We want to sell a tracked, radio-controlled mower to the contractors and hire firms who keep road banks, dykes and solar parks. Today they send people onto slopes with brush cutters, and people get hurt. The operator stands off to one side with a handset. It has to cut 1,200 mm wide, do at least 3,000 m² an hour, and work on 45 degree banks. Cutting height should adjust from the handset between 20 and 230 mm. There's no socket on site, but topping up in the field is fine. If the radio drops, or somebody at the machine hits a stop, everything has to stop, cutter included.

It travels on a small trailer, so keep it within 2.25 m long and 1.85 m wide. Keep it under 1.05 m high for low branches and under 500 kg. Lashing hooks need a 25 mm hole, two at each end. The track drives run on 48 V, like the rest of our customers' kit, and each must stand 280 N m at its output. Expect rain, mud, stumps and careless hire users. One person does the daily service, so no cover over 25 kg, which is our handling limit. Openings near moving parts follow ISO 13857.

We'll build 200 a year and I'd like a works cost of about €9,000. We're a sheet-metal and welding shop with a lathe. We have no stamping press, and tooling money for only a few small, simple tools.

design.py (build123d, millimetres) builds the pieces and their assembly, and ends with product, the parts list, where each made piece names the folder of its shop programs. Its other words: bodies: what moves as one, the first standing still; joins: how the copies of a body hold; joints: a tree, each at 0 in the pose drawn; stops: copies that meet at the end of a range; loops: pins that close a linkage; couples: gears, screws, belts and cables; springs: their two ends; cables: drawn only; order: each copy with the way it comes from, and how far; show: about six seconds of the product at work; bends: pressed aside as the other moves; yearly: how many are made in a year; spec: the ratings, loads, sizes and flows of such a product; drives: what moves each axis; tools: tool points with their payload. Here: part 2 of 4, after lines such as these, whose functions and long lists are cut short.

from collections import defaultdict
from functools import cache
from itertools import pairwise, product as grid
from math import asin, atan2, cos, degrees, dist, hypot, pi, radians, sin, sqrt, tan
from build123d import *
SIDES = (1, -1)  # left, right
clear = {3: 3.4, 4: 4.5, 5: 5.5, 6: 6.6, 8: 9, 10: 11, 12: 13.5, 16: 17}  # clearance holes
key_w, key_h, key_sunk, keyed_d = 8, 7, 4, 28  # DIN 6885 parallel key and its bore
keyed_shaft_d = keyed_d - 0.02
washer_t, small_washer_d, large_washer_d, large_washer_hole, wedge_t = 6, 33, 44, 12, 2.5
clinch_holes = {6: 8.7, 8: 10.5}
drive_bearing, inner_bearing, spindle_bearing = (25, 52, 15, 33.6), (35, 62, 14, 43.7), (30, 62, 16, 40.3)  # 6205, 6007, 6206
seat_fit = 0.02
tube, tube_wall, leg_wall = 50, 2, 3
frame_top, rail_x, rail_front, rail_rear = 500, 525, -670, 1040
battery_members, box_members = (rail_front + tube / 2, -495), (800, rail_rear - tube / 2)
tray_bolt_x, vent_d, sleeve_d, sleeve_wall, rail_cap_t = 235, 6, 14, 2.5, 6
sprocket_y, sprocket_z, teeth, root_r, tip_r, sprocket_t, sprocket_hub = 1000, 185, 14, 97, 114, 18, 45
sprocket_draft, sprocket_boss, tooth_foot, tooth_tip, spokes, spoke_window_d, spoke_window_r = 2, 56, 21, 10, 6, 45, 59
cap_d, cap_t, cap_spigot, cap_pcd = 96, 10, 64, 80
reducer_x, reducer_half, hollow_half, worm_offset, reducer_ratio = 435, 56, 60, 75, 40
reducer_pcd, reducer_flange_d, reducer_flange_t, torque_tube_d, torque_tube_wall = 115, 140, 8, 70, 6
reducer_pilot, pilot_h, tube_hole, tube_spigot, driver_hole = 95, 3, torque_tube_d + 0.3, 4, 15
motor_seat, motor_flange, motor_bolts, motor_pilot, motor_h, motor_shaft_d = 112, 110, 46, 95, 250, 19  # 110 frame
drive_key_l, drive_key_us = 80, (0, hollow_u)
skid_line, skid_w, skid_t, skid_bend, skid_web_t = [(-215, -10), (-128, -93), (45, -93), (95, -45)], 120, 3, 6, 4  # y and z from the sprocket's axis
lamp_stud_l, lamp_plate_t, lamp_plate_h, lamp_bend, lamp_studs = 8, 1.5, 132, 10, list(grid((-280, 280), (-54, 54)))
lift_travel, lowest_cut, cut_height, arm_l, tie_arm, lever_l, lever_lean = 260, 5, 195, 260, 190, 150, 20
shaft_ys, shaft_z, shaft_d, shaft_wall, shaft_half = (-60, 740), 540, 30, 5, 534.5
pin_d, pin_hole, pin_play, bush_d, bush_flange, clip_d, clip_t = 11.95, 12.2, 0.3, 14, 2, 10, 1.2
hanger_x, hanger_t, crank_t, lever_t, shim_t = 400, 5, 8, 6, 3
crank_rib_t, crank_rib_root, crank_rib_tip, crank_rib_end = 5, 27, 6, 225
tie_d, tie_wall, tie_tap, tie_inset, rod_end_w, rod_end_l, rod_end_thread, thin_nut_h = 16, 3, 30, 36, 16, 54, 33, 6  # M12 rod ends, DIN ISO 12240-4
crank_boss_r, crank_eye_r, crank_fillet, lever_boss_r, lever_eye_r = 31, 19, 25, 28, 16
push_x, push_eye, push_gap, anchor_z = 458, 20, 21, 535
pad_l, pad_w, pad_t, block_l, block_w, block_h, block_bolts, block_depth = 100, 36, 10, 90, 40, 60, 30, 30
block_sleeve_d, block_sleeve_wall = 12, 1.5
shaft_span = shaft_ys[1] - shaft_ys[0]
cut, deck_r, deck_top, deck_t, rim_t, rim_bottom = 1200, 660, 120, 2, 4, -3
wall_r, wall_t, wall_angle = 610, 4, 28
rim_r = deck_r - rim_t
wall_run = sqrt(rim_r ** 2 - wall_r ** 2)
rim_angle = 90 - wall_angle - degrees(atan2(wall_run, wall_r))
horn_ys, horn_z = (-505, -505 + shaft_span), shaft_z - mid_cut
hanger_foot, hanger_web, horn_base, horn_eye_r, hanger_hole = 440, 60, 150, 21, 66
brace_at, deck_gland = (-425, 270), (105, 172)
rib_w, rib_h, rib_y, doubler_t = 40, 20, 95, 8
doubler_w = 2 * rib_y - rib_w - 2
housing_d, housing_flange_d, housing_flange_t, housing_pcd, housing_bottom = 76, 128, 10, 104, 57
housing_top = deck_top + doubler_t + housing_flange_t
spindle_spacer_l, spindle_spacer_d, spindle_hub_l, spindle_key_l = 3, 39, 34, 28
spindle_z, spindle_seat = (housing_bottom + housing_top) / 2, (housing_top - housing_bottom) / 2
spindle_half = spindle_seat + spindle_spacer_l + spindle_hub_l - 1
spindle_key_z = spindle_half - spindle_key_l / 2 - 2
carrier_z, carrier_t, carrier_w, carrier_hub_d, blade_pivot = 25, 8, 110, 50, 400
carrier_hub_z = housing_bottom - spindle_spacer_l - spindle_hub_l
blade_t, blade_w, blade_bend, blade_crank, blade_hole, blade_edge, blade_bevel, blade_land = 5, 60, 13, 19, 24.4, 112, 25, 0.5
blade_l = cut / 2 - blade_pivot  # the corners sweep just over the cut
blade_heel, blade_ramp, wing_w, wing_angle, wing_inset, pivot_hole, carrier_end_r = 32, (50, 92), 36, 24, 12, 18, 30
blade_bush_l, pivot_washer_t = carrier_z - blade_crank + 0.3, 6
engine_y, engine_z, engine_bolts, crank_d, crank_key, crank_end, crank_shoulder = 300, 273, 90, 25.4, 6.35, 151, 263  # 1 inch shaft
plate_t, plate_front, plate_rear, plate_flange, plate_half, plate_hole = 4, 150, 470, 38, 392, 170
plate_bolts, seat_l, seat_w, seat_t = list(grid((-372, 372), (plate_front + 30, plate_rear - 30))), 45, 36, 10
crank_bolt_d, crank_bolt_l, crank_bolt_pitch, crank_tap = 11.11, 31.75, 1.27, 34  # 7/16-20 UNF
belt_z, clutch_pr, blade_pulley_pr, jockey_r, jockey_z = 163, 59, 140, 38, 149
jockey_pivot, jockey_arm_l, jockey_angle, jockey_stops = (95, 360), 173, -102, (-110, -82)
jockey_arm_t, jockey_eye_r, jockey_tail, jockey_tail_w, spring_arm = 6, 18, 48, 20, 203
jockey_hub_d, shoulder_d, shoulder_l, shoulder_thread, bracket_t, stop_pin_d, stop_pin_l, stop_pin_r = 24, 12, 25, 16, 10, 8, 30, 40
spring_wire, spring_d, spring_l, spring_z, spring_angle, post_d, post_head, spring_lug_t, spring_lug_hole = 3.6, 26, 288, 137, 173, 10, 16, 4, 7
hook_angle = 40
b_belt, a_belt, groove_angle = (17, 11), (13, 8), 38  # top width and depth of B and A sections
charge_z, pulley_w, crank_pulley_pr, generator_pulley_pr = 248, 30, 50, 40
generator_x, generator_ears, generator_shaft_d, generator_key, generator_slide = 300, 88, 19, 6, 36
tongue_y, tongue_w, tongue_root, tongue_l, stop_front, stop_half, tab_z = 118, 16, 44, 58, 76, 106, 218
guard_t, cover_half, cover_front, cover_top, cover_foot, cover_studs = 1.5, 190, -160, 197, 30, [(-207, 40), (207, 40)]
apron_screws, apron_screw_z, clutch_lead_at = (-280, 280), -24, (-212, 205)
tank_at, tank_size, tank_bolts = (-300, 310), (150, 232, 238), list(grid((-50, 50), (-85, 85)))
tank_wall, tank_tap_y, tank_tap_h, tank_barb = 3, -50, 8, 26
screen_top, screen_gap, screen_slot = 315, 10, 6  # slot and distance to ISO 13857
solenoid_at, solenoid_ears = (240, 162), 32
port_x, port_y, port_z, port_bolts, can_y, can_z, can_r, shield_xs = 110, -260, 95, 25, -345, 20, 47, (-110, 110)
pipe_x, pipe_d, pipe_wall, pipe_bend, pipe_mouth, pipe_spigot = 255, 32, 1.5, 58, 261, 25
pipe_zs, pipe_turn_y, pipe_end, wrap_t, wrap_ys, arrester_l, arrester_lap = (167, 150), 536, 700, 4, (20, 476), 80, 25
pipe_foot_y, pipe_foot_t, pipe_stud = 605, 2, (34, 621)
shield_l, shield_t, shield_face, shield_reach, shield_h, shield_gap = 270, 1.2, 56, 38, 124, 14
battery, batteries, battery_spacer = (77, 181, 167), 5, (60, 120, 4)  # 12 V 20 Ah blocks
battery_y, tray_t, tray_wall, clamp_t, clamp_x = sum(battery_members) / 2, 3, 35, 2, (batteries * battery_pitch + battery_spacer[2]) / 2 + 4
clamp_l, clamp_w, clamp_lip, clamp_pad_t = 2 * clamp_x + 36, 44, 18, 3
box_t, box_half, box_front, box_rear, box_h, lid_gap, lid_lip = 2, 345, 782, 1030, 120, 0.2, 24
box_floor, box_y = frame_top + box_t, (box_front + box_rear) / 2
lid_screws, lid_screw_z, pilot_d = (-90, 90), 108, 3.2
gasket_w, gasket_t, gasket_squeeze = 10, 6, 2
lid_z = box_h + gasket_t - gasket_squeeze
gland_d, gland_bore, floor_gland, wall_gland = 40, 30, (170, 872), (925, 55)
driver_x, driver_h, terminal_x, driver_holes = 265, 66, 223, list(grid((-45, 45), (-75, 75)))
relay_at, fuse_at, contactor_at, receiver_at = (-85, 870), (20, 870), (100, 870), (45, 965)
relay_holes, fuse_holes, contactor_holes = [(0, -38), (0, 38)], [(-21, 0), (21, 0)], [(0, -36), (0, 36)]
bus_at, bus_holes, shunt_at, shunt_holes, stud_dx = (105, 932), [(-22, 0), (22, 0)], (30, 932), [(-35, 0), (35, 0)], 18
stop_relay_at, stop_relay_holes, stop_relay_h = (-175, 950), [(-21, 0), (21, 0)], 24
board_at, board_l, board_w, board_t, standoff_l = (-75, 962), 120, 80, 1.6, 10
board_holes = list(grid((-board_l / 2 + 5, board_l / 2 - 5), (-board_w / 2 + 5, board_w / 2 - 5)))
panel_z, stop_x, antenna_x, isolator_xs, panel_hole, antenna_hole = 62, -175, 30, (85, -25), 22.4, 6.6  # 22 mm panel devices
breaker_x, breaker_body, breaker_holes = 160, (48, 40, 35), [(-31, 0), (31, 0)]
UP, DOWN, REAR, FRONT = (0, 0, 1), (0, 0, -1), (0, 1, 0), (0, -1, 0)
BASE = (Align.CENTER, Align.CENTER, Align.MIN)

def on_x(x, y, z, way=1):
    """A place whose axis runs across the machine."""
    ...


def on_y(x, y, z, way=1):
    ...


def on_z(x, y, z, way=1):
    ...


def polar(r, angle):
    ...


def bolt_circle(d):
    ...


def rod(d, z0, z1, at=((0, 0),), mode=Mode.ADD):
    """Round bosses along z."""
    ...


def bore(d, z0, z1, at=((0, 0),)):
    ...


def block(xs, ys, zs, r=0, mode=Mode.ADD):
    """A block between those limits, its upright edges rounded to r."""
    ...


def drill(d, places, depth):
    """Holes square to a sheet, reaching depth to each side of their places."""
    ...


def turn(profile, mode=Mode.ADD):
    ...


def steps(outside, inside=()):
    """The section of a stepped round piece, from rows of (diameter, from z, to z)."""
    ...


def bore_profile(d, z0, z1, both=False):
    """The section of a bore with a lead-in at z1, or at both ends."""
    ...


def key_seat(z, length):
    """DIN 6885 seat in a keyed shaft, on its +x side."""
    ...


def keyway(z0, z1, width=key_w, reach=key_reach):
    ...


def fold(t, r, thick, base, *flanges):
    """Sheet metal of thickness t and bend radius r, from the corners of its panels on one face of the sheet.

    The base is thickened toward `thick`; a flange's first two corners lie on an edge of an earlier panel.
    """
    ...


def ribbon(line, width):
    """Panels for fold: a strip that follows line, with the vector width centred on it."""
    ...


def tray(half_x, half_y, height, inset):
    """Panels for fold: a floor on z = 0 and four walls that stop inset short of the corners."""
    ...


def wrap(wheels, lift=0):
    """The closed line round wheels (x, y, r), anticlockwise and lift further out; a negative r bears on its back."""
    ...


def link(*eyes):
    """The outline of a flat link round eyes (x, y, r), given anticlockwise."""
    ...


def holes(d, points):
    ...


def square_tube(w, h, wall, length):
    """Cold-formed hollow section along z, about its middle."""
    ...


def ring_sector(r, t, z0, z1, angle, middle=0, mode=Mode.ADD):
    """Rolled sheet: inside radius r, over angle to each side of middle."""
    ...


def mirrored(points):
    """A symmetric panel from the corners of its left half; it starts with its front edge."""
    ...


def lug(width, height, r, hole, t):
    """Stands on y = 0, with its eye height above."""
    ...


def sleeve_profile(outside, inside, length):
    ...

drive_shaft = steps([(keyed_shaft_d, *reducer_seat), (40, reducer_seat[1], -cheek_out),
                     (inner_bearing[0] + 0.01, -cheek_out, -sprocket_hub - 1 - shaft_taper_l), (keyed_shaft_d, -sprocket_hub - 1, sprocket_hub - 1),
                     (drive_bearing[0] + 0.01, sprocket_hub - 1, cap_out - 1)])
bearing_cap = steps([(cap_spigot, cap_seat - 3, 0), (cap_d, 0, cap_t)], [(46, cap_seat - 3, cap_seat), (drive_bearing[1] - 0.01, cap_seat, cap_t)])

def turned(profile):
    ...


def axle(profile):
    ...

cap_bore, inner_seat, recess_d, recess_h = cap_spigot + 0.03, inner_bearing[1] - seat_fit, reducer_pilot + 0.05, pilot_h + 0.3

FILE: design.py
@cache
def make_skid():
    """Lifts the machine over a stump that would meet the reducer."""
    with BuildPart() as skid:
        ramp, sole, heel = ribbon([(0, y, z) for y, z in skid_line], (skid_w, 0, 0))
        fold(skid_t, skid_bend, DOWN, sole, heel, ramp[::-1])
    return skid.part


@cache
def make_skid_web():
    """Joins the skid to the rim of the reducer's flange."""
    with BuildPart() as web:
        with BuildSketch() as outline:
            Polygon(*skid_line, (0, 0), align=None)
            fillet(outline.vertices().group_by(Axis.Y)[0], 2 * skid_bend)
            holes(reducer_flange_d, [(0, 0)])
        extrude(amount=skid_web_t / 2, both=True)
    return web.part


@cache
def flange_blank():
    with BuildPart() as blank:
        rod(reducer_flange_d, 0, reducer_flange_t)
        bore(tube_hole, 0, reducer_flange_t)
        bore(clear[8], 0, reducer_flange_t, bolt_circle(reducer_pcd))
    return blank.part


@cache
def make_reducer_flange():
    """Mates with the output face of a size 075 reducer: pilot 95, M8 on 115."""
    with BuildPart() as flange:
        add(flange_blank())
        turn(bore_profile(recess_d, reducer_flange_t - recess_h, reducer_flange_t), Mode.SUBTRACT)
    return flange.part


@cache
def make_bearing_cap():
    with BuildPart() as cap:
        turn(bearing_cap)
        bore(clear[6], 0, cap_t, bolt_circle(cap_pcd))
    return cap.part


@cache
def make_drive_shaft():
    with BuildPart() as shaft:
        add(axle(drive_shaft))
        for z in drive_key_us:
            key_seat(z, drive_key_l)
    return shaft.part


@cache
def sprocket_casting(stock=0):
    """Parted at its middle; stock is left on the faces of the hub."""
    lean = tan(radians(sprocket_draft))
    half, boss, web = sprocket_hub + stock, sprocket_boss / 2, sprocket_t / 2
    with BuildPart() as casting:
        with BuildSketch():
            Circle(root_r)
            with PolarLocations(0, teeth):
                Polygon((root_r - 3, -tooth_foot / 2), (tip_r, -tooth_tip / 2), (tip_r, tooth_tip / 2), (root_r - 3, tooth_foot / 2), align=None)
        extrude(amount=web, both=True, taper=sprocket_draft)
        for x, y in (polar(spoke_window_r, 360 * k / spokes) for k in range(spokes)):
            with Locations(on_z(x, y, 0), on_z(x, y, 0, -1)):
                Cone(spoke_window_d / 2, spoke_window_d / 2 + 2 * web * lean, web, align=BASE, mode=Mode.SUBTRACT)
        flank = [(boss + 4, web), (boss + 1.2, web + 1.2), (boss, web + 4), (boss - (half - web - 4) * lean, half), (0, half)]
        turn(flank + [(r, -z) for r, z in flank[::-1]])
    return casting.part


@cache
def make_sprocket():
    with BuildPart() as sprocket:
        add(sprocket_casting())
        turn(bore_profile(keyed_d, -sprocket_hub, sprocket_hub, both=True), Mode.SUBTRACT)
        keyway(-sprocket_hub, sprocket_hub)
    return sprocket.part


def end_washer(d, hole):
    with BuildPart() as washer:
        rod(d, 0, washer_t)
        bore(hole, 0, washer_t)
    return washer.part


@cache
def make_small_end_washer():
    return end_washer(small_washer_d, clear[10])


@cache
def make_large_end_washer():
    return end_washer(large_washer_d, large_washer_hole)


# The reducer's output runs along x, its worm along z, worm_offset ahead of it.
reducer_threads = [((s * reducer_half, y, z), (s * (reducer_half - 16), y, z)) for s in SIDES for y, z in bolt_circle(reducer_pcd)]
motor_holes = list(grid((-motor_bolts, motor_bolts), repeat=2))


@cache
def make_reducer_case():
    worm = [(0, -worm_offset)]
    with BuildPart() as case:
        with Locations(on_x(0, 0, 0)):
            Cylinder(82, 2 * reducer_half - 16)
            Cylinder(reducer_flange_d / 2, 2 * reducer_half)
            Cylinder(reducer_pilot / 2, 2 * (reducer_half + pilot_h))
        block((-44, 44), (-worm_offset - 42, -30), (-88, 88), 10)
        for z in range(-72, 73, 24):  # cooling ribs
            block((-47, 47), (-worm_offset - 47, -worm_offset), (z - 2, z + 2), 8)
        rod(84, 88, motor_seat, worm)
        block((-motor_flange / 2, motor_flange / 2), (-worm_offset - motor_flange / 2, motor_flange / 2 - worm_offset), (motor_seat - 14, motor_seat), 10)
        with Locations(on_x(0, 0, 0)):
            Cylinder(66, 60, mode=Mode.SUBTRACT)
            Cylinder(22.55, 2 * hollow_half, mode=Mode.SUBTRACT)
        bore(44, -50, 50, worm)
        bore(30.1, -76, motor_seat, worm)
        bore(motor_pilot, motor_seat - 4, motor_seat, worm)
        bore(8, motor_seat - 14, motor_seat, [(x, y - worm_offset) for x, y in motor_holes])
        for mouth, _ in reducer_threads:
            with Locations(on_x(*mouth, -1 if mouth[0] > 0 else 1)):
                Cylinder(4, 16, align=BASE, mode=Mode.SUBTRACT)
    return case.part


@cache
def make_worm_wheel():
    with BuildPart() as wheel:
        rod(45, -hollow_half, hollow_half)
        rod(70, -29.9, 29.9)
        rod(2 * (worm_offset - 18.5), -14, 14)
        bore(keyed_d, -hollow_half, hollow_half)
        keyway(-hollow_half, hollow_half)
    return wheel.part


@cache
def make_worm():
    with BuildPart() as worm:
        rod(30, -75.9, motor_seat - 6)
        rod(36, -49.9, 49.9)
        bore(motor_shaft_d, motor_seat - 44, motor_seat)
        keyway(motor_seat - 44, motor_seat, 6, 12.3)
    return worm.part


@cache
def make_motor_case():
    """Finned stator frame, with the spring-applied brake, its release lever and the terminal box on top."""
    with BuildPart() as case:
        block((-motor_flange / 2, motor_flange / 2), (-motor_flange / 2, motor_flange / 2), (0, 12), 10)
        rod(motor_pilot - 0.05, -pilot_h, 0)
        rod(96, 12, motor_h)
        with Locations((0, 0, 24)):
            with PolarLocations(50, 24):
                Box(10, 4, 160, align=BASE)
        rod(108, 184, motor_h - 12)
        block((-32, 32), (-32, 32), (motor_h, motor_h + 28), 6)
        block((-6, 6), (50, 84), (motor_h - 26, motor_h - 18), 3)
        bore(63, 25, 175)
        bore(20.1, -pilot_h, 230)
        bore(clear[8], 0, 12, motor_holes)
    return case.part


@cache
def make_motor_rotor():
    with BuildPart() as rotor:
        rod(motor_shaft_d - 0.02, -40, 0)
        block((0, 12), (-2.99, 2.99), (-38, -8))  # its key
        rod(20, 0, 228)
        rod(62, 25.1, 174.9)
    return rotor.part


# ---------------------------------------------------------------- deck lift: flat pieces have x toward the rear and y up

def pin_profile(grip):
    """Clevis pin; its head bears on z = 0."""
    return steps([(pin_d, -grip - clip_t - 3, 0), (18, 0, 4)])


hanger_grip = crank_t + bush_flange + hanger_t + 2 * shim_t + pin_play
push_grip = push_gap + 2 * lever_t + pin_play


def clevis_pin(grip):
    with BuildPart() as pin:
        turn(pin_profile(grip))
        turn([(clip_d / 2, -grip), (pin_d, -grip), (pin_d, -grip - clip_t - 0.05), (clip_d / 2, -grip - clip_t - 0.05)], Mode.SUBTRACT)
    return pin.part


@cache
def make_hanger_pin():
    return clevis_pin(hanger_grip)


@cache
def make_push_rod_pin():
    return clevis_pin(push_grip)


@cache
def make_cross_shaft():
    with BuildPart() as shaft:
        rod(shaft_d, -shaft_half, shaft_half)
        bore(shaft_d - 2 * shaft_wall, -shaft_half, shaft_half)
    return shaft.part


@cache
def make_bell_crank():
    hanger_eye, tie_eye = (-arm_l, 0), (0, tie_arm)
    with BuildPart() as crank:
        with BuildSketch() as outline:
            for eye in (hanger_eye, tie_eye):
                link((0, 0, crank_boss_r), (*eye, crank_eye_r))
            fillet(outline.vertices().sort_by_distance((-crank_boss_r, crank_boss_r))[0], crank_fillet)
            holes(shaft_d + 0.3, [(0, 0)])
            holes(bush_d, [hanger_eye])
            holes(pin_hole, [tie_eye])
        extrude(amount=crank_t / 2, both=True)
    return crank.part


@cache
def make_crank_rib():
    """Stands on the crank's outer face, from the shaft out along the arm, against the deck's weight on a side slope."""
    with BuildPart() as rib:
        with BuildSketch():
            Polygon((-shaft_d / 2, 0), (-shaft_d / 2, crank_rib_root), (-crank_rib_end, crank_rib_tip), (-crank_rib_end, 0), align=None)
        extrude(amount=crank_rib_t / 2, both=True)
    return rib.part


@cache
def make_lift_lever():
    with BuildPart() as lever:
        with BuildSketch():
            link((0, 0, lever_boss_r), (0, lever_l, lever_eye_r))
            holes(shaft_d + 0.3, [(0, 0)])
            holes(pin_hole, [(0, lever_l)])
        extrude(amount=lever_t / 2, both=True)
    return lever.part


tie_half = shaft_span / 2 - tie_inset


@cache
def make_tie_rod():
    """Its rod ends screw in and out, to take up the weldments' errors and to set the deck's rake."""
    with BuildPart() as tie:
        rod(tie_d, -tie_half, tie_half)
        bore(tie_d - 2 * tie_wall, -tie_half, tie_half)
        for s in SIDES:
            bore(12, s * tie_half, s * (tie_half - tie_tap))
    return tie.part


@cache
def make_rod_end():
    """Its eye's axis is x, and its shank points to -z."""
    with BuildPart() as end:
        rod(12, -rod_end_l, -8)
        with Locations(on_x(0, 0, 0)):
            Cylinder(16, 12.4)
            Cylinder(7.7, rod_end_w)
            Cylinder(6, rod_end_w, mode=Mode.SUBTRACT)
    return end.part


@cache
def make_anchor_lug():
    return lug(38, anchor_z - frame_top, lever_eye_r, pin_hole, lever_t)


@cache
def make_block_pad():
    with BuildPart() as pad:
        block((-pad_w / 2, pad_w / 2), (-pad_l / 2, pad_l / 2), (0, pad_t), 4)
        bore(8, 0, pad_t, [(0, s * block_bolts) for s in SIDES])
    return pad.part


block_bore, block_axis = shaft_d + 0.3, shaft_z - frame_top - pad_t


@cache
def make_shaft_block():
    """Plain bearing; the floor of its bore locates the cross shaft. The bore runs along z."""
    with BuildPart() as piece:
        block((-block_l / 2, block_l / 2), (-block_axis, block_h - block_axis), (-block_w, 0), 3)
        turn(bore_profile(block_bore, -block_depth, 0), Mode.SUBTRACT)
        drill(block_sleeve_d + 0.2, [on_y(s * block_bolts, 0, -block_w / 2) for s in SIDES], block_h)
    return piece.part


@cache
def make_block_sleeve():
    """Takes the bolt's preload, under which the acetal would creep."""
    with BuildPart() as sleeve:
        rod(block_sleeve_d, 0, block_h)
        bore(block_sleeve_d - 2 * block_sleeve_wall, 0, block_h)
    return sleeve.part


@cache
def make_bush():
    with BuildPart() as bush:
        turn([(6, -crank_t + 0.5), (bush_d / 2 + 0.02, -crank_t + 0.5), (bush_d / 2 + 0.02, 0), (11, 0), (11, bush_flange - 0.2), (6, bush_flange - 0.2)])
    return bush.part


push_tube_l = 288


def push_rod_eye(way):
    with BuildSketch(Plane.YZ) as outline:
        Circle(13)
        with Locations((0, way * 19)):
            Rectangle(22, 38)
        Circle(6.05, mode=Mode.SUBTRACT)
    extrude(outline.sketch, push_eye / 2, both=True)


@cache
def make_push_rod_case():
    """Along z from its rear eye; the motor lies above the tube."""
    with BuildPart() as case:
        push_rod_eye(1)
        block((-30, 30), (-23, 84), (26, 72), 20)
        rod(40, 72, push_tube_l)
        rod(56, 72, 190, [(0, 52)])
        bore(25.1, 74, push_tube_l)
    return case.part


@cache
def make_push_rod():
    with BuildPart() as piece:
        push_rod_eye(-1)
        rod(25, -260, -34)
    return piece.part


# ---------------------------------------------------------------- deck: z from the cutting edge, y from the spindle

hanger_in = hanger_x - hanger_t
plate_under = engine_z - plate_t
deck_studs = [*cover_studs, pipe_stud]


@cache
def make_deck_top():
    """Ends on the middle of the rims' upper edges."""
    r = wall_r + wall_t / 2
    across, along = r / cos(radians(wall_angle)), r / sin(radians(wall_angle))
    with BuildPart() as top:
        with BuildSketch() as outline:
            Polygon((across, 0), (0, along), (-across, 0), (0, -along), align=None)
            fillet(outline.vertices().filter_by_position(Axis.Y, -1, 1), r)
            Circle(deck_r - rim_t / 2, mode=Mode.INTERSECT)
            holes(housing_d + 4, [(0, 0)])
            holes(12, [*bolt_circle(housing_pcd), jockey_pivot])
            holes(6, deck_studs)
        extrude(amount=-deck_t)
    return top.part


@cache
def make_deck_rim():
    """A side wall, toward +x."""
    knee = Vector(wall_r / cos(radians(wall_angle)), 0)
    ends = [Vector(wall_r, s * wall_run).rotate(Axis.Z, s * wall_angle) for s in SIDES]
    top, bottom = Vector(0, 0, deck_top - deck_t), Vector(0, 0, rim_bottom)
    with BuildPart() as rim:
        fold(wall_t, wall_r, (1, 0, 0), *[[knee + bottom, knee + top, end + top, end + bottom] for end in ends])
    return rim.part


@cache
def make_end_rim():
    """Closes the deck at the front or rear, toward +x, and stops stones and feet at the blade's height."""
    with BuildPart() as rim:
        ring_sector(rim_r, rim_t, rim_bottom, deck_top - deck_t, rim_angle)
    return rim.part


@cache
def make_deck_hanger():
    """Stands on the deck, with a horn for each bell crank; its x is the deck's y."""
    front, rear = horn_ys
    foot, web, shelf = hanger_foot, deck_top + hanger_web, engine_z + 12
    with BuildPart() as hanger:
        with BuildSketch() as outline:
            Polygon((-foot, deck_top), (foot, deck_top), (plate_rear, web), (plate_rear, shelf), (rear + horn_base / 2, shelf), (rear + 18, horn_z + 8),
                    (rear - 18, horn_z + 8), (rear - horn_base / 2, shelf), (plate_front, shelf), (plate_front - 1.5 * hanger_web, web), (horn_base - foot, web),
                    (front + 17, horn_z + 10), (front - 19, horn_z - 5), align=None)
            fillet(outline.vertices().filter_by_position(Axis.Y, web - 1, shelf + 1), 20)
            with Locations((front, horn_z), (rear, horn_z)):
                Circle(horn_eye_r)
            holes(pin_hole, [(front, horn_z), (rear, horn_z)])
            holes(gland_d + 0.5, [deck_gland])
            holes(hanger_hole, [(horn_base / 3 - foot, web + 14)])
        extrude(amount=hanger_t / 2, both=True)
    return hanger.part


@cache
def make_deck_rib():
    with BuildPart() as rib:
        square_tube(rib_w, rib_h, tube_wall, 2 * hanger_in)
        drill(vent_d, [on_x(rib_w / 2, 0, 0)], 2 * tube_wall)
    return rib.part


@cache
def make_spindle_doubler():
    with BuildPart() as doubler:
        block((-doubler_w / 2, doubler_w / 2), (-doubler_w / 2, doubler_w / 2), (0, doubler_t), 8)
        bore(housing_d + 0.3, 0, doubler_t)
        bore(8, 0, doubler_t, bolt_circle(housing_pcd))
    return doubler.part


@cache
def make_engine_seat():
    """Its origin is on top, at the tapped hole."""
    reach = hanger_in - plate_bolts[-1][0]
    with BuildPart() as seat:
        block((reach - seat_l, reach), (-seat_w / 2, seat_w / 2), (-seat_t, 0))
        bore(10, -seat_t, 0)
    return seat.part


# The jockey's arm lies along its own x from the pivot; its tail plays between two pins
stop_pin_angle = degrees(asin((jockey_tail_w + stop_pin_d) / 2 / stop_pin_r))
stop_pins = [polar(-stop_pin_r, a + s * stop_pin_angle) for a, s in zip(jockey_stops, (-1, 1))]

jockey_arm = Pos(*jockey_pivot) * Rot(0, 0, jockey_angle)
jockey_at = tuple((jockey_arm * Pos(jockey_arm_l, 0)).position)[:2]
jockey_hub_z, jockey_hub_l = deck_top + bracket_t + bush_flange - 0.2, shoulder_l - 2 * bush_flange + 0.2
jockey_hub = sleeve_profile(jockey_hub_d, bush_d, jockey_hub_l)
post_l = jockey_z - spring_z + spring_wire / 2
spring_post = steps([(post_d, -post_l, 0), (post_head, 0, 3)])


@cache
def make_jockey_bracket():
    with BuildPart() as bracket:
        with BuildSketch():
            link((0, 0, jockey_eye_r + 4), *[(*p, 1.5 * stop_pin_d) for p in stop_pins])
            holes(10, [(0, 0)])
            holes(stop_pin_d, stop_pins)
        extrude(amount=bracket_t)
    return bracket.part


@cache
def make_jockey_arm():
    with BuildPart() as arm:
        with BuildSketch():
            link((0, 0, jockey_eye_r), (jockey_arm_l, 0, jockey_eye_r - 2))
            link((jockey_arm_l, 0, jockey_eye_r - 2), (spring_arm, 0, post_d + 1))
            RectangleRounded(jockey_tail, jockey_tail_w, 3, align=(Align.MAX, Align.CENTER))
            holes(jockey_hub_d + 0.3, [(0, 0)])
            holes(10.2, [(jockey_arm_l, 0), (spring_arm, 0)])
        extrude(amount=-jockey_arm_t)
    return arm.part


@cache
def make_jockey_hub():
    return turned(jockey_hub)


@cache
def make_spring_post():
    return turned(spring_post)


@cache
def make_spring_lug():
    """A hook: its throat slants away from the spring's pull."""
    with BuildPart() as hook:
        add(lug(34, spring_z - deck_top, 9, spring_lug_hole, spring_lug_t))
        with Locations(Pos(0, spring_z - deck_top) * Rot(0, 0, hook_angle)):
            Box(20, spring_lug_hole, 2 * spring_lug_t, align=(Align.MIN, Align.CENTER, Align.CENTER), mode=Mode.SUBTRACT)
    return hook.part


@cache
def make_jockey_spring():
    """As fitted: along z, from the inside of one loop to the inside of the other."""
    coil_r, inside = (spring_d - spring_wire) / 2, spring_d - 2 * spring_wire
    with BuildPart() as spring:
        rod(spring_d, inside - 2, spring_l - inside + 2)
        bore(inside, 0, spring_l)
        with Locations(on_y(0, 0, inside / 2), on_y(0, 0, spring_l - inside / 2)):
            Torus(coil_r, spring_wire / 2)
        for z in (inside - 5, spring_l - inside + 5):  # the loops' openings
            block((0, spring_d), (-spring_wire, spring_wire), (z - 3, z + 3), mode=Mode.SUBTRACT)
    return spring.part


engine_holes = list(grid((-engine_bolts, engine_bolts), repeat=2))
solenoid_holes = [(solenoid_at[0] + s * solenoid_ears, solenoid_at[1] + 20) for s in SIDES]


@cache
def make_engine_plate():
    line = [(0, plate_front, -plate_flange), (0, plate_front, 0), (0, plate_rear, 0), (0, plate_rear, -plate_flange)]
    with BuildPart() as plate:
        front, top, rear = ribbon(line, (2 * plate_half, 0, 0))
        fold(plate_t, plate_t, DOWN, top, rear, front[::-1])
        with BuildSketch():
            with Locations((0, engine_y)):
                Circle(plate_hole / 2)
            for d, points in ((clear[10], plate_bolts), (clear[10], [(x, engine_y + y) for x, y in engine_holes]), (clear[6], solenoid_holes), (10, [clutch_lead_at]),
                              (clear[6], [(tank_at[0] + x, tank_at[1] + y) for x, y in tank_bolts])):
                with Locations(*points):
                    Circle(d / 2)
            for d, y in ((clear[10], -generator_ears), (50, 0), (clear[10], generator_ears)):  # the generator slides to tension its belt
                with Locations((generator_x, engine_y + y)):
                    SlotCenterToCenter(generator_slide, d)
        extrude(amount=-plate_t, mode=Mode.SUBTRACT)
        drill(clinch_holes[6], [on_y(x, y, apron_screw_z) for x, y in grid(apron_screws, (plate_front, plate_rear))], plate_t + 1)
    return plate.part


@cache
def make_clutch_stop():
    """Held by two engine bolts, so that it comes off to let the generator's belt pass; y from the crankshaft."""
    edge = [(tongue_root / 2, 0), (tongue_root / 2, -4 * plate_t), (tongue_w / 2, 4 * plate_t - tongue_l), (tongue_w / 2, -tongue_l)]
    with BuildPart() as stop:
        fold(plate_t, plate_t, DOWN, mirrored([(stop_half, stop_front, 0), (stop_half, tongue_y, 0)]), mirrored([(x, tongue_y, z) for x, z in edge]))
        bore(clear[10], -plate_t, 0, [(s * engine_bolts, engine_bolts) for s in SIDES])
    return stop.part


def apron(notched):
    """Closes the belt room under the engine plate; its y is the height above the cutting edge."""
    with BuildPart() as sheet:
        block((-plate_half, plate_half), (deck_top + 2, engine_z - 2 * plate_t), (0, guard_t), 4)
        bore(clear[6] + 0.4, 0, guard_t, [(x, engine_z + apron_screw_z) for x in apron_screws])
        block((pipe_x - pipe_d / 2 - 2 * wrap_t, pipe_x + pipe_d / 2 + 2 * wrap_t), (0, pipe_zs[0] + pipe_d / 2 + wrap_t), (0, guard_t), 16, Mode.SUBTRACT)
        if notched:
            block((5 - cover_half, cover_half - 5), (0, cover_top - 4), (0, guard_t), 8, Mode.SUBTRACT)
    return sheet.part


@cache
def make_front_apron():
    return apron(True)


@cache
def make_rear_apron():
    return apron(False)


@cache
def make_belt_cover():
    """Guards the blade pulley, and keeps the silencer's heat off the belt."""
    rear, inset, foot, x = plate_front - guard_t - 1, 3 * guard_t, rib_y - rib_w / 2 - 6, cover_half
    front, floor = cover_front + inset, deck_top + guard_t
    flanks = [[(s * a, y, z) for a, y, z in panel] for s in SIDES for panel in (
        [(x, front, cover_top), (x, rear, cover_top), (x, rear, floor), (x, front, floor)],
        [(x, -foot, floor), (x, foot, floor), (x + cover_foot, foot, floor), (x + cover_foot, -foot, floor)])]
    with BuildPart() as cover:
        fold(guard_t, guard_t, DOWN, mirrored([(x, cover_front, cover_top), (x, rear, cover_top)]), *flanks,
             mirrored([(x - inset, cover_front, cover_top), (x - inset, cover_front, floor)]))
        for s in SIDES:
            block((-x - 1, x + 1), (s * (rib_y - rib_w / 2 - 3), s * (rib_y + rib_w / 2 + 3)), (deck_top, deck_top + rib_h + 2), mode=Mode.SUBTRACT)
        bore(8, deck_top, floor, cover_studs)
    return cover.part


bearing_inner = spindle_seat - spindle_bearing[2]
housing_seat = spindle_bearing[1] - 2 * seat_fit  # N7, to stay tight in warm aluminium
spindle_housing = steps([(housing_d, -spindle_seat, spindle_seat - housing_flange_t), (housing_flange_d, spindle_seat - housing_flange_t, spindle_seat)],
                        [(housing_seat, -spindle_seat, -bearing_inner), (55, -bearing_inner, bearing_inner), (housing_seat, bearing_inner, spindle_seat)])
spindle = steps([(keyed_shaft_d, -spindle_half, -spindle_seat - 2), (spindle_bearing[0] + 0.01, -spindle_seat - 2, -bearing_inner), (36, -bearing_inner, bearing_inner),
                 (spindle_bearing[0] + 0.01, bearing_inner, spindle_seat + 2), (keyed_shaft_d, spindle_seat + 2, spindle_half)])
spindle_spacer = sleeve_profile(spindle_spacer_d, spindle_bearing[0] + 0.1, spindle_spacer_l)
carrier_top = carrier_z + carrier_t - carrier_hub_z
carrier_hub = steps([(carrier_hub_d, 0, carrier_top), (60, carrier_top, spindle_hub_l)], [(keyed_d, 0, spindle_hub_l)])
blade_bush = steps([(42, -blade_bush_l - 4, -blade_bush_l), (blade_hole - 0.4, -blade_bush_l, 0), (pivot_hole - 0.08, 0, carrier_t - 0.5)],
                   [(12.5, -blade_bush_l - 4, carrier_t - 0.5)])  # its spigot, not the bolt, takes the blade's pull of 7.5 kN
crank_pulley = steps([(2 * crank_pulley_pr + 6, -pulley_w / 2, pulley_w / 2)], [(crank_d + 0.02, -pulley_w / 2, pulley_w / 2)])
generator_pulley = steps([(2 * generator_pulley_pr + 6, -pulley_w / 2, pulley_w / 2)], [(generator_shaft_d + 0.02, -pulley_w / 2, pulley_w / 2)])
crank_key_reach, generator_key_reach = crank_d / 2 + 3, generator_shaft_d / 2 + 2.8


def vee(belt, r, out, down):
    """Corners (r, z) of a V-belt's section at pitch radius r, from out above its back to down below its underside."""
    width, depth = belt
    back = r + 0.3 * depth
    half = lambda at: width / 2 + (at - back) * tan(radians(groove_angle / 2))
    return [(at, s * half(at)) for at, s in ((back - depth - down, -1), (back + out, -1), (back + out, 1), (back - depth - down, 1))]


def vee_groove(belt, r, z=0):
    turn([(at, z + h) for at, h in vee(belt, r, 2, 3)], Mode.SUBTRACT)


@cache
def make_spindle_housing():
    with BuildPart() as housing:
        turn(spindle_housing)
        bore(clear[8], 0, spindle_seat, bolt_circle(housing_pcd))
    return housing.part


@cache
def make_spindle():
    with BuildPart() as piece:
        add(axle(spindle))
        for s in SIDES:
            key_seat(s * spindle_key_z, spindle_key_l)
    return piece.part


@cache
def make_spindle_spacer():
    return turned(spindle_spacer)


@cache
def make_carrier_hub():
    with BuildPart() as hub:
        turn(carrier_hub)
        keyway(0, spindle_hub_l)
    return hub.part


@cache
def make_blade_carrier():
    with BuildPart() as carrier:
        with BuildSketch():
            link((blade_pivot, 0, carrier_end_r), (0, 0, carrier_w / 2), (-blade_pivot, 0, carrier_end_r), (0, 0, carrier_w / 2))
            holes(carrier_hub_d + 0.3, [(0, 0)])
            holes(pivot_hole, [(s * blade_pivot, 0) for s in SIDES])
        extrude(amount=carrier_t)
    return carrier.part


@cache
def make_blade_blank():
    """Swinging blade, cranked down to the cut, with a lifting wing behind."""
    half, (wing_y, wing_z) = blade_w / 2, polar(wing_w, wing_angle)
    line = [(-blade_heel, 0, blade_crank), (blade_ramp[0], 0, blade_crank), (blade_ramp[1], 0, 0), (blade_l, 0, 0)]
    with BuildPart() as blade:
        root, ramp, tip = ribbon(line, (0, blade_w, 0))
        fold(blade_t, blade_bend, UP, tip, ramp[::-1], root[::-1],
             [(blade_edge, half, 0), (blade_l - wing_inset, half, 0), (blade_l - wing_inset, half + wing_y, wing_z), (blade_edge, half + wing_y, wing_z)])
        bore(blade_hole, blade_crank, blade_crank + blade_t)
    return blade.part


@cache
def make_blade():
    half, rise = blade_w / 2, (blade_t - blade_land) / tan(radians(blade_bevel))
    with BuildPart() as blade:
        add(make_blade_blank())
        with BuildSketch(Plane.YZ.offset(blade_edge)):
            Polygon((-half, blade_land), (rise - half, blade_t), (-half, blade_t), align=None)
        extrude(amount=blade_l, mode=Mode.SUBTRACT)
    return blade.part


@cache
def make_blade_bush():
    return turned(blade_bush)


def small_pulley(profile, r, key, reach):
    with BuildPart() as pulley:
        turn(profile)
        vee_groove(a_belt, r)
        keyway(-pulley_w, pulley_w, key, reach)
    return pulley.part


@cache
def make_crank_pulley():
    return small_pulley(crank_pulley, crank_pulley_pr, crank_key, crank_key_reach)


@cache
def make_generator_pulley():
    return small_pulley(generator_pulley, generator_pulley_pr, generator_key, generator_key_reach)


blade_pulley_z = housing_top + spindle_spacer_l


@cache
def make_blade_pulley():
    """SPB 280 cast pulley; its origin is in the belt's plane."""
    low = blade_pulley_z - belt_z
    with BuildPart() as pulley:
        turn([(0, low), (28, low), (28, -3), (120, -3), (120, -12), (blade_pulley_pr + 3.5, -12), (blade_pulley_pr + 3.5, 12), (120, 12), (120, 4), (28, 4),
              (28, low + spindle_hub_l), (0, low + spindle_hub_l)])
        vee_groove(b_belt, blade_pulley_pr)
        bore(74, -12, 12, [polar(74, 90 * k + 45) for k in range(4)])
        bore(keyed_d, low, low + spindle_hub_l)
        keyway(low, low + spindle_hub_l)
    return pulley.part


def v_belt(belt, wheels):
    path = wrap(wheels)
    with BuildPart() as piece:
        start, way = path.position_at(0), path.tangent_at(0)
        with BuildSketch(Plane(start, x_dir=(way.Y, -way.X, 0), z_dir=-way)):
            Polygon(*vee(belt, 0, 0, 0), align=None)
        sweep(path=path)
    return piece.part


@cache
def make_blade_belt():
    return v_belt(b_belt, [(0, 0, blade_pulley_pr), (*jockey_at, -jockey_r - 0.3 * b_belt[1]), (0, engine_y, clutch_pr)])


@cache
def make_generator_belt():
    return v_belt(a_belt, [(0, engine_y, crank_pulley_pr), (generator_x, engine_y, generator_pulley_pr)])


@cache
def make_jockey_sleeve():
    return turned([(5.1, 0), (11, 0), (11, 2 * (belt_z - jockey_z)), (5.1, 2 * (belt_z - jockey_z))])


@cache
def make_jockey_wheel():
    return turned([(11.05, -12), (jockey_r + 5, -12), (jockey_r + 5, -10.5), (jockey_r, -9.5), (jockey_r, 9.5), (jockey_r + 5, 10.5), (jockey_r + 5, 12), (11.05, 12)])


port_holes = [(s * port_x + k * port_bolts, port_y, port_z) for s, k in grid(SIDES, SIDES)]


@cache
def make_engine_block():
    """Vertical-shaft V-twin, heads forward; its origin is on the mounting face, at the crankshaft."""
    with BuildPart() as engine:
        rod(296, 0, 55)
        block((-125, 125), (-135, 135), (55, 190), 50)
        for s in SIDES:
            with Locations(Rot(0, 0, s * 40) * on_y(0, 0, 128, -1)):
                with Locations((0, 0, 100)):
                    Box(88, 88, 165, align=BASE)
                with Locations(*[(0, 0, z) for z in range(146, 251, 17)]):
                    Box(122, 116, 7, align=BASE)
                with Locations((0, 0, 265)):
                    Box(100, 96, 30, align=BASE)  # rocker cover
            block((s * port_x - 37, s * port_x + 37), (port_y, -170), (port_z - 22, port_z + 22))
        with BuildSketch(Plane.XY.offset(190)):  # blower housing
            link((0, 0, 172), (-135, -185, 60), (135, -185, 60))
        extrude(amount=92)
        fillet(engine.edges().group_by(Axis.Z)[-1], 24)
        block((-105, 105), (-262, -125), (250, 315), 30)  # air cleaner
        rod(216, 282, 296)
        rod(72, 70, 190, [(140, 75)])  # starter
        with Locations(on_x(-110, 70, 95, -1)):
            Cylinder(38, 90, align=BASE)  # oil filter
        block((-235, -150), (-165, -120), (200, 250), 5)  # governor with its servo, fuel pump and loom plug
        bore(204, 215, 296)
        bore(35.1, 0, 215)
        bore(10, 0, 22, engine_holes)
        with Locations(*[on_y(*p) for p in port_holes]):
            Cylinder(4, 18, align=BASE, mode=Mode.SUBTRACT)
        with Locations(*[on_y(s * port_x, port_y, port_z) for s in SIDES]):
            Cylinder(12, 40, align=BASE, mode=Mode.SUBTRACT)
    return engine.part


@cache
def make_crankshaft():
    """With its key, flywheel and grass screen."""
    end, collar = crank_end - engine_z + 1, crank_shoulder - engine_z
    with BuildPart() as shaft:
        turn([(0, end), (crank_d / 2, end), (crank_d / 2, collar), (17.5, collar), (17.5, 215.1), (98, 215.1), (98, 298), (80, 310), (0, screen_top)])
        block((0, crank_d / 2 + 2.7), (-crank_key / 2 + 0.01, crank_key / 2 - 0.01), (end + 2, collar - 2))
        bore(crank_bolt_d, end, end + crank_tap)
        with Locations((0, 0, 300)):
            with PolarLocations(58, 18):
                Box(50, 8, 20, align=BASE, mode=Mode.SUBTRACT)
    return shaft.part


@cache
def make_screen_guard():
    """Stands still over the grass screen, and keeps fingers from it."""
    under = screen_top + screen_gap
    with BuildPart() as guard:
        turn([(106, 296), (108, 296), (108, under - 8), (98, under + 2), (0, under + 2), (0, under), (97, under), (106, under - 9)])
        with BuildSketch(Plane.XY.offset(under)):
            with GridLocations(1.5 * screen_slot, 96, 18, 2):
                Rectangle(screen_slot, 90)
            Circle(92, mode=Mode.INTERSECT)
        extrude(amount=2, mode=Mode.SUBTRACT)
    return guard.part


clutch_top, clutch_face = crank_shoulder - pulley_w, belt_z + 47


@cache
def make_clutch_field():
    with BuildPart() as field:
        rod(140, clutch_face + 0.2, clutch_top - 3)
        block((-22, 22), (60, tongue_y + 12), (tab_z, tab_z + 4), 6)  # torque tab
        block((-tongue_w / 2 - 1, tongue_w / 2 + 1), (tongue_y - plate_t - 2, tongue_y + 2), (tab_z, tab_z + 4), mode=Mode.SUBTRACT)
        bore(40.1, clutch_face, clutch_top)
    return field.part


@cache
def make_clutch_rotor():
    """Rotor, armature and pulley, as they turn with the clutch in."""
    with BuildPart() as rotor:
        turn([(0, crank_end), (clutch_pr + 3.5, crank_end), (clutch_pr + 3.5, belt_z + 12), (40, belt_z + 12), (40, belt_z + 19), (75, belt_z + 19), (75, clutch_face), (20, clutch_face),
              (20, clutch_top - 2.9), (26, clutch_top - 2.9), (26, clutch_top), (0, clutch_top)])
        vee_groove(b_belt, clutch_pr, belt_z)
        bore(crank_d + 0.02, crank_end, clutch_top)
        keyway(crank_end, clutch_top, crank_key, crank_key_reach)
    return rotor.part


@cache
def make_generator_case():
    with BuildPart() as case:
        with BuildSketch():
            link((0, generator_ears, 16), (0, 0, 60), (0, -generator_ears, 16), (0, 0, 60))
        extrude(amount=14)
        rod(128, 14, 165)
        with Locations((0, 0, 26)):
            with PolarLocations(66, 20, 9):
                Box(8, 5, 110, align=BASE)
        block((-36, 36), (-45, 45), (165, 195), 8)  # rectifier and regulator
        bore(81, 25, 140)
        bore(25.1, 0, 158)
        bore(10, 0, 14, [(0, s * generator_ears) for s in SIDES])
    return case.part


generator_end = charge_z - pulley_w / 2 - engine_z


@cache
def make_generator_rotor():
    with BuildPart() as rotor:
        rod(generator_shaft_d, generator_end + 1, generator_end + pulley_w)
        block((0, generator_shaft_d / 2 + 2.5), (-generator_key / 2 + 0.01, generator_key / 2 - 0.01), (generator_end + 3, generator_end + pulley_w - 2))
        rod(25, generator_end + pulley_w, 156)
        rod(80, 25.1, 139.9)
        bore(10, generator_end, generator_end + 26)
    return rotor.part


@cache
def make_silencer():
    """In the engine's coordinates: two headers, the can, and an elbow with the spigot for the tail pipe."""
    mouth, spigot_d = pipe_mouth - engine_z, pipe_d - 2 * pipe_wall - 0.2
    with BuildPart() as silencer:
        with Locations(on_x(0, can_y, can_z)):
            Cylinder(can_r, 360)
        for s in SIDES:
            block((s * port_x - 37, s * port_x + 37), (port_y - 6, port_y), (port_z - 20, port_z + 20))
            with BuildLine(Plane.YZ.offset(s * port_x)) as header:
                FilletPolyline((port_y - 3, port_z), (can_y, port_z), (can_y, can_z), radius=32)
            with BuildSketch(Plane(on_y(s * port_x, port_y - 3, port_z))):
                Circle(14)
            sweep(path=header.line)
        with BuildLine(Plane.XZ.offset(-can_y)) as elbow:
            FilletPolyline((170, can_z), (pipe_x, can_z), (pipe_x, mouth), radius=30)
        with BuildSketch(Plane(on_x(170, can_y, can_z))):
            Circle(pipe_d / 2)
        sweep(path=elbow.line)
        rod(spigot_d, mouth - pipe_spigot, mouth, [(pipe_x, can_y)])
        with Locations(*[on_y(x, can_y - can_r - shield_gap, can_z) for x in shield_xs]):
            Cylinder(8, 20, align=BASE)
            Cylinder(3, 13, align=BASE, mode=Mode.SUBTRACT)
        bore(spigot_d - 2, mouth - pipe_spigot, mouth, [(pipe_x, can_y)])
        drill(clear[8], [on_y(*p) for p in port_holes], 6)
    return silencer.part


pipe_line = [Vector(p) for p in [(pipe_x, engine_y + can_y, pipe_mouth), (pipe_x, engine_y + can_y, pipe_zs[0]), (pipe_x, pipe_turn_y, pipe_zs[1]),
                                 (0, pipe_turn_y, pipe_zs[1]), (0, pipe_end, pipe_zs[1])]]
pipe_way = (pipe_line[2] - pipe_line[1]).normalized()


@cache
def make_tail_pipe():
    """Runs back over the deck, and blows level into the open air between the reducers."""
    with BuildPart() as pipe:
        with BuildLine() as line:
            FilletPolyline(*pipe_line, radius=pipe_bend)
        with BuildSketch(Plane(pipe_line[0], z_dir=DOWN)):
            Circle(pipe_d / 2)
            Circle(pipe_d / 2 - pipe_wall, mode=Mode.SUBTRACT)
        sweep(path=line.line)
    return pipe.part


@cache
def make_pipe_foot():
    """Welded under the tail pipe; its origin is on the deck, at the stud."""
    x, y, h = -pipe_stud[0], pipe_foot_y - pipe_stud[1], pipe_zs[1] - deck_top
    with BuildPart() as foot:
        fold(pipe_foot_t, pipe_foot_t, UP, *ribbon([(x / 2, 12, 0), (x / 2, y, 0), (x / 2, y, h - 6)], (40 - x, 0, 0)))
        drill(pipe_d, [on_y(x, y, h)], 2 * pipe_foot_t)
        bore(8, 0, pipe_foot_t)
    return foot.part


@cache
def make_pipe_wrap():
    """Keeps the pipe's heat from the belts."""
    return turned([(pipe_d / 2, 0), (pipe_d / 2 + wrap_t, 0), (pipe_d / 2 + wrap_t, wrap_ys[1] - wrap_ys[0]), (pipe_d / 2, wrap_ys[1] - wrap_ys[0])])


def band(length):
    """A clamp band round the pipe, with its screw lug."""
    rod(pipe_d + 3, 0, length)
    block((pipe_d / 2, pipe_d / 2 + 14), (-11, 11), (2, length - 2), 3)
    bore(pipe_d, 0, length)


@cache
def make_pipe_clamp():
    with BuildPart() as clamp:
        band(pipe_spigot - 5)
    return clamp.part


@cache
def make_spark_arrester():
    """A screen in a can, clamped on the pipe's end."""
    with BuildPart() as arrester:
        band(arrester_lap)
        turn([(pipe_d / 2, arrester_lap), (pipe_d / 2 + 1.5, arrester_lap), (23, arrester_lap + 10), (23, arrester_l), (0, arrester_l), (0, arrester_l - 1),
              (22, arrester_l - 1), (22, arrester_lap + 10.5)])
        bore(6, arrester_l - 1, arrester_l, [(0, 0), *[polar(r, 360 * k / n) for r, n in ((8, 6), (16, 12)) for k in range(n)]])
    return arrester.part


@cache
def make_heat_shield():
    """Its origin is between its screws; y points at the silencer."""
    line = [(0, shield_reach, -shield_h / 2), (0, 0, -shield_face / 2), (0, 0, shield_face / 2), (0, shield_reach, shield_h / 2)]
    with BuildPart() as shield:
        lower, face, upper = ribbon(line, (shield_l, 0, 0))
        fold(shield_t, shield_t, FRONT, face, upper, lower[::-1])
        drill(clear[6], [on_y(x, 0, 0) for x in shield_xs], 3)
    return shield.part


@cache
def make_fuel_tank():
    """A weight on a flexible hose follows the fuel on any slope; a ball shuts the cap's vent when fuel reaches it."""
    w, l, h = tank_size
    weight, tap = Vector(0, 0, tank_wall + 12), Vector(0, tank_tap_y, h - 4)
    with BuildPart() as tank:
        block((-w / 2, w / 2), (-l / 2, l / 2), (0, h), 22)
        fillet(tank.edges().group_by(Axis.Z)[-1], 16)
        block((tank_wall - w / 2, w / 2 - tank_wall), (tank_wall - l / 2, l / 2 - tank_wall), (tank_wall, h - 8), 22 - tank_wall, Mode.SUBTRACT)
        rod(64, h, h + 28)  # cap
        rod(16, h, h + 2 * tank_tap_h, [(0, tank_tap_y)])  # tap
        with Locations(on_y(0, tank_tap_y, h + tank_tap_h, -1)):
            Cylinder(4, tank_barb, align=BASE)
        with Locations(Plane(weight, z_dir=tap - weight)):
            Cylinder(4, (tap - weight).length, align=BASE)
            Cylinder(9, 16)  # weighted filter
        rod(14, 0, 16, tank_bolts)
        bore(6, 0, 13, tank_bolts)
    return tank.part


@cache
def make_solenoid():
    with BuildPart() as solenoid:
        block((-solenoid_ears - 9, solenoid_ears + 9), (8, 32), (0, 2), 6)
        rod(44, 0, 42, [(0, 14)])
        block((-21, 21), (-7, 35), (42, 58), 4)
        rod(8, 58, 74, [(-12, 14), (12, 14)])
        bore(clear[6], 0, 2, [(s * solenoid_ears, 20) for s in SIDES])
    return solenoid.part


# ---------------------------------------------------------------- batteries and control box

tray_half = (tray_bolt_x + 22, battery[1] / 2 + 0.3)
tray_holes = [(s * tray_bolt_x, y - battery_y) for s in SIDES for y in battery_members]
post_x, post_dy, post_h, fuse_dy, fuse_h = 22, 72, 12, 27, 27
battery_posts = [(s * post_x, post_dy) for s in SIDES]


@cache
def make_battery():
    w, l, h = battery
    with BuildPart() as piece:
        block((-w / 2, w / 2), (-l / 2, l / 2), (0, h), 4)
        chamfer(piece.edges().group_by(Axis.Z)[0], 2)
        for s in SIDES:
            block((s * post_x - 6, s * post_x + 6), (post_dy - 6, post_dy + 6), (h, h + post_h))
        bore(5, h + 3, h + post_h, battery_posts)
    return piece.part


@cache
def make_terminal_fuse():
    """Its bar is screwed to the post; the fused lead goes on the stud."""
    with BuildPart() as fuse:
        block((-10, 10), (-8, fuse_dy + 11), (0, 3), 3)
        block((-10, 10), (fuse_dy - 11, fuse_dy + 11), (3, 15), 3)
        rod(8, 15, fuse_h, [(0, fuse_dy)])
        bore(clear[5], 0, 3)
    return fuse.part


@cache
def make_battery_tray():
    with BuildPart() as piece:
        fold(tray_t, tray_t, DOWN, *tray(*tray_half, tray_wall, 3 * tray_t))
        bore(clear[8], -tray_t, 0, tray_holes)
        bore(clear[8], -tray_t, 0, [(s * clamp_x, 0) for s in SIDES])
    return piece.part


@cache
def make_battery_clamp():
    line = [(0, -clamp_w / 2, clamp_lip), (0, -clamp_w / 2, 0), (0, clamp_w / 2, 0), (0, clamp_w / 2, clamp_lip)]
    with BuildPart() as clamp:
        front, web, rear = ribbon(line, (clamp_l, 0, 0))
        fold(clamp_t, clamp_t, UP, web, rear, front[::-1])
        bore(clear[8], 0, clamp_t, [(s * clamp_x, 0) for s in SIDES])
    return clamp.part


@cache
def make_battery_spacer():
    """Keeps an air gap between the blocks, and the clamp rods off their cases."""
    w, h, t = battery_spacer
    with BuildPart() as spacer:
        block((-w / 2, w / 2), (-h / 2, h / 2), (-t / 2, t / 2), 5)
    return spacer.part


@cache
def make_clamp_pad():
    with BuildPart() as pad:
        block((6 - clamp_x, clamp_x - 6), (2 * clamp_t - clamp_w / 2, clamp_w / 2 - 2 * clamp_t), (0, clamp_pad_t))
    return pad.part


def moved(at, points):
    """Points on the box's floor, in the box's coordinates."""
    return [(at[0] + x, at[1] - box_y + y) for x, y in points]


box_deep = (box_rear - box_front) / 2
box_bolts = [(s * tray_bolt_x, y - box_y) for s in SIDES for y in box_members]
box_pilots = [*moved(relay_at, relay_holes), *moved(fuse_at, fuse_holes), *moved(contactor_at, contactor_holes), *moved(bus_at, bus_holes),
              *moved(shunt_at, shunt_holes), *moved(stop_relay_at, stop_relay_holes), *[p for s in SIDES for p in moved((s * driver_x, box_y), driver_holes)]]


@cache
def make_control_box():
    """Floor, front and rear of a sealed box, whose metal carries off the drivers' heat; the screws through it are set in sealant."""
    line = [(0, -box_deep, box_h), (0, -box_deep, 0), (0, box_deep, 0), (0, box_deep, box_h)]
    with BuildPart() as box:
        front, floor, rear = ribbon(line, (2 * box_half, 0, 0))
        fold(box_t, box_t, DOWN, floor, rear, front[::-1])
        bore(clear[8], -box_t, 0, box_bolts)
        bore(pilot_d, -box_t, 0, box_pilots)
        bore(4.2, -box_t, 0, moved(board_at, board_holes))
        bore(gland_d + 0.5, -box_t, 0, [(s * floor_gland[0], floor_gland[1] - box_y) for s in SIDES])
        drill(panel_hole, [on_y(x, box_deep, panel_z) for x in (stop_x, *isolator_xs)], 3)
        drill(antenna_hole, [on_y(antenna_x, box_deep, panel_z)], 3)
        drill(pilot_d, [on_y(breaker_x + x, box_deep, panel_z) for x, _ in breaker_holes], 3)
        with BuildSketch(Plane(on_y(breaker_x, box_deep, panel_z))):
            RectangleRounded(breaker_body[0] + 1, breaker_body[1] + 1, 3)
        extrude(amount=box_t, mode=Mode.SUBTRACT)
    return box.part


@cache
def make_box_end():
    """Welded on all round; its x is the box's y."""
    with BuildPart() as end:
        with BuildSketch() as outline:
            with Locations((0, (box_h - box_t) / 2)):
                Rectangle(2 * (box_deep + box_t), box_h + box_t)
            fillet(outline.vertices().group_by(Axis.Y)[0], 2 * box_t)
            holes(gland_d + 0.5, [(wall_gland[0] - box_y, wall_gland[1])])
        extrude(amount=box_t / 2, both=True)
    return end.part


@cache
def make_lid_gasket():
    """At its free thickness; the walls' edges press into its middle."""
    with BuildPart() as gasket:
        with BuildSketch():
            RectangleRounded(2 * box_half + box_t + gasket_w, 2 * box_deep + box_t + gasket_w, 4)
            Rectangle(2 * box_half + box_t - gasket_w, 2 * box_deep + box_t - gasket_w, mode=Mode.SUBTRACT)
        extrude(amount=-gasket_t)
    return gasket.part


lid_half = box_half + box_t + lamp_stud_l + lid_gap


@cache
def make_box_lid():
    """Pressed down on its gasket and screwed to blind studs."""
    with BuildPart() as lid:
        fold(box_t, box_t, UP, *tray(lid_half, box_deep + 1.5 * box_t + gasket_w / 2, -lid_lip, 1.5 * box_t))
        drill(clear[5], [on_x(s * lid_half, y, lid_screw_z - lid_z) for s in SIDES for y in lid_screws], 3)
    return lid.part


def cased(size, foot, fixings, r=3):
    """A unit of that size on a flat foot with screw holes."""
    block((-foot[0] / 2, foot[0] / 2), (-foot[1] / 2, foot[1] / 2), (0, 3), r)
    block((-size[0] / 2, size[0] / 2), (-size[1] / 2, size[1] / 2), (3, size[2]), r)
    bore(clear[4], 0, 3, fixings)


@cache
def make_motor_driver():
    with BuildPart() as driver:
        cased((104, 130, driver_h), (104, 164), driver_holes)
    return driver.part


@cache
def make_driver_terminals():
    with BuildPart() as strip:
        block((-9, 9), (-58, 58), (0, 16), 2)
        for y in (-58, -24, 20, 54):  # barriers
            block((-9, 9), (y, y + 4), (16, 22), 1.9)
    return strip.part


@cache
def make_relay_block():
    with BuildPart() as relays:
        cased((104, 60, 20), (104, 90), relay_holes)
        with Locations((0, 0, 20)):
            with GridLocations(25, 28, 4, 2):
                Box(22, 24, 26, align=BASE)
    return relays.part


@cache
def make_contactor():
    with BuildPart() as contactor:
        cased((54, 54, 60), (54, 86), contactor_holes, 10)
        rod(8, 60, 76, [(-14, 0), (14, 0)])
    return contactor.part


@cache
def make_breaker():
    """Its sealed flange bears on the panel's outside, at z = 0."""
    w, h, deep = breaker_body
    with BuildPart() as breaker:
        cased((w - 4, h - 4, 12), (76, h + 12), breaker_holes)
        block((-w / 2, w / 2), (-h / 2, h / 2), (-deep, 0), 3)
        block((-15, 15), (-4, 4), (12, 20), 2)  # reset lever
    return breaker.part


@cache
def make_generator_fuse():
    with BuildPart() as fuse:
        cased((30, 76, 22), (54, 76), fuse_holes)
        rod(8, 22, 36, [(0, s * 25) for s in SIDES])
    return fuse.part


@cache
def make_shunt():
    with BuildPart() as shunt:
        cased((58, 22, 20), (80, 22), shunt_holes)
        rod(8, 20, 40, [(s * stud_dx, 0) for s in SIDES])
    return shunt.part


@cache
def make_negative_post():
    with BuildPart() as post:
        cased((26, 26, 20), (56, 26), bus_holes, 6)
        rod(8, 20, 40)
    return post.part


@cache
def make_stop_relay():
    with BuildPart() as switch:
        cased((30, 30, stop_relay_h), (56, 30), stop_relay_holes)
    return switch.part


@cache
def make_receiver():
    with BuildPart() as receiver:
        block((-24, 24), (-15, 15), (0, 16), 3)
    return receiver.part


@cache
def make_control_board():
    with BuildPart() as board:
        block((-board_l / 2, board_l / 2), (-board_w / 2, board_w / 2), (0, board_t))
        bore(3.2, 0, board_t, board_holes)
    return board.part


@cache
def make_standoff():
    return turned([(1.5, 0), (2.1, 0), (2.1, standoff_l), (1.5, standoff_l)])


@cache
def make_stop_button():
    return turned([(0, -32), (10, -32), (10, -14), (11, -14), (11, 0), (15, 0), (15, 12), (9, 12), (9, 20), (20, 20), (20, 27), (14, 33), (0, 34)])


@cache
def make_isolator():
    with BuildPart() as isolator:
        turn([(0, -32), (10, -32), (10, -14), (11, -14), (11, 0), (24, 0), (24, 10), (0, 10)])
        block((-22, 22), (-5, 5), (10, 30), 3)
    return isolator.part


@cache
def make_antenna():
    with BuildPart() as antenna:
        turn([(0, -12), (3, -12), (3, 0), (6, 0), (6, 34), (0, 34)])
        with Locations(on_y(0, 0, 28, -1)):
            Cylinder(4.5, 105, align=BASE)
    return antenna.part


@cache
def make_gland():
    with BuildPart() as gland:
        turn([(gland_bore / 2, -12), (gland_d / 2, -12), (gland_d / 2, 0), (25, 0), (25, 6), (22, 6), (22, 18), (18, 24), (gland_bore / 2, 24)])
    return gland.part


@cache
def make_cable_bush():
    return turned([(3, -plate_t - 2), (5, -plate_t - 2), (5, 0), (7, 0), (7, 1.5), (3, 1.5)])


# ---------------------------------------------------------------- standard parts

pitches = {3: 0.5, 5: 0.8, 6: 1, 8: 1.25, 10: 1.5, crank_bolt_d: crank_bolt_pitch, 12: 1.75, 16: 2, 22: 1.5, 40: 1.5}
hex_flats = {5: 8, 6: 10, 8: 13, 10: 16, crank_bolt_d: 15.9, 12: 18, 16: 24}


def hexagon(flats, z0, z1):
    with BuildSketch(Plane.XY.offset(z0)) as section:
        RegularPolygon(flats / 2, 6, major_radius=False)
    extrude(section.sketch, z1 - z0)


@cache
def make_hex_bolt(d, length):
    with BuildPart() as bolt:
        hexagon(hex_flats[d], 0, {6: 4, 8: 5.3, 10: 6.4, crank_bolt_d: 7.1, 12: 7.5, 16: 10}[d])
        rod(d, -length, 0)
    return bolt.part

@cache
def make_button_screw(d, length):
    head, height, socket = {3: (5.7, 1.65, 2), 5: (9.5, 2.75, 3), 6: (10.5, 3.3, 4), 10: (17.5, 5.5, 6)}[d]
    with BuildPart() as screw:
        turn([(0, -length), (d / 2, -length), (d / 2, 0), (head / 2, 0), (head / 2, 0.15 * height), (0.44 * head, 0.45 * height), (0.21 * head, height), (0, height)])
        with BuildSketch(Plane.XY.offset(height)):
            RegularPolygon(socket / 2, 6, major_radius=False)
        extrude(amount=-0.6 * height, mode=Mode.SUBTRACT)
    return screw.part


def socket_head(d, height, socket, z=0):
    rod(d, z, z + height)
    with BuildSketch(Plane.XY.offset(z + height)) as recess:
        RegularPolygon(socket / 2, 6, major_radius=False)
    extrude(recess.sketch, -0.55 * height, mode=Mode.SUBTRACT)


@cache
def make_cap_screw():
    with BuildPart() as screw:
        socket_head(13, 8, 6)
        rod(8, -20, 0)
    return screw.part


@cache
def make_shoulder_screw():
    """Its shoulder bears on z = 0."""
    with BuildPart() as screw:
        socket_head(18, 9, 6, shoulder_l)
        rod(shoulder_d - 0.03, 0, shoulder_l)
        rod(10, -shoulder_thread, 0)
    return screw.part


@cache
def make_stop_pin():
    return turned(steps([(stop_pin_d, 0, stop_pin_l)]))


@cache
def make_tapping_screw():
    return turned([(0, -9.5), (2.1, -7.5), (2.1, 0), (4, 0), (4, 1.5), (2.2, 3.1), (0, 3.1)])


@cache
def make_nut(d, flats, height, collar=0):
    with BuildPart() as nut:
        hexagon(flats, 0, height)
        if collar:
            rod(0.9 * flats, height, height + collar)
        bore(d, 0, height + collar)
    return nut.part


def make_lock_nut(d):
    return make_nut(d, hex_flats[d], *{6: (5.2, 1.8), 8: (6.8, 2.4), 10: (8.4, 3), 12: (10.8, 3.6)}[d])


@cache
def make_ring(inside, outside, t):
    return turned([(inside / 2, 0), (outside / 2, 0), (outside / 2, t), (inside / 2, t)])


def make_washer(d):
    return make_ring(*{6: (6.4, 12, 1.6), 8: (8.4, 16, 1.6), 10: (10.5, 20, 2), 16: (17, 30, 3)}[d])


@cache
def make_wedge_washer():
    return turned([(5.35, 0), (8.3, 0), (8.3, wedge_t), (5.35, wedge_t)])


@cache
def make_clinch_nut(d):
    shank, outside, height = {6: (0.9, 11, 4), 8: (1.4, 12.7, 5.5)}[d]
    return turned([(d / 2, -shank), (clinch_holes[d] / 2, -shank), (clinch_holes[d] / 2, 0), (outside / 2, 0), (outside / 2, height), (d / 2, height)])


@cache
def make_cover_stud():
    return turned([(0, 0), (3, 0), (3, 15), (0, 15)])


@cache
def make_pivot_washer():
    return turned([(6.5, 0), (15, 0), (15, pivot_washer_t), (6.5, pivot_washer_t)])


@cache
def make_threaded_rod(d, length):
    return turned([(0, -length), (d / 2, -length), (d / 2, 0), (0, 0)])


@cache
def make_e_clip():
    with BuildPart() as clip:
        rod(20, 0, clip_t)
        bore(clip_d, 0, clip_t)
        block((0, 10), (-4.2, 4.2), (0, clip_t), mode=Mode.SUBTRACT)
    return clip.part
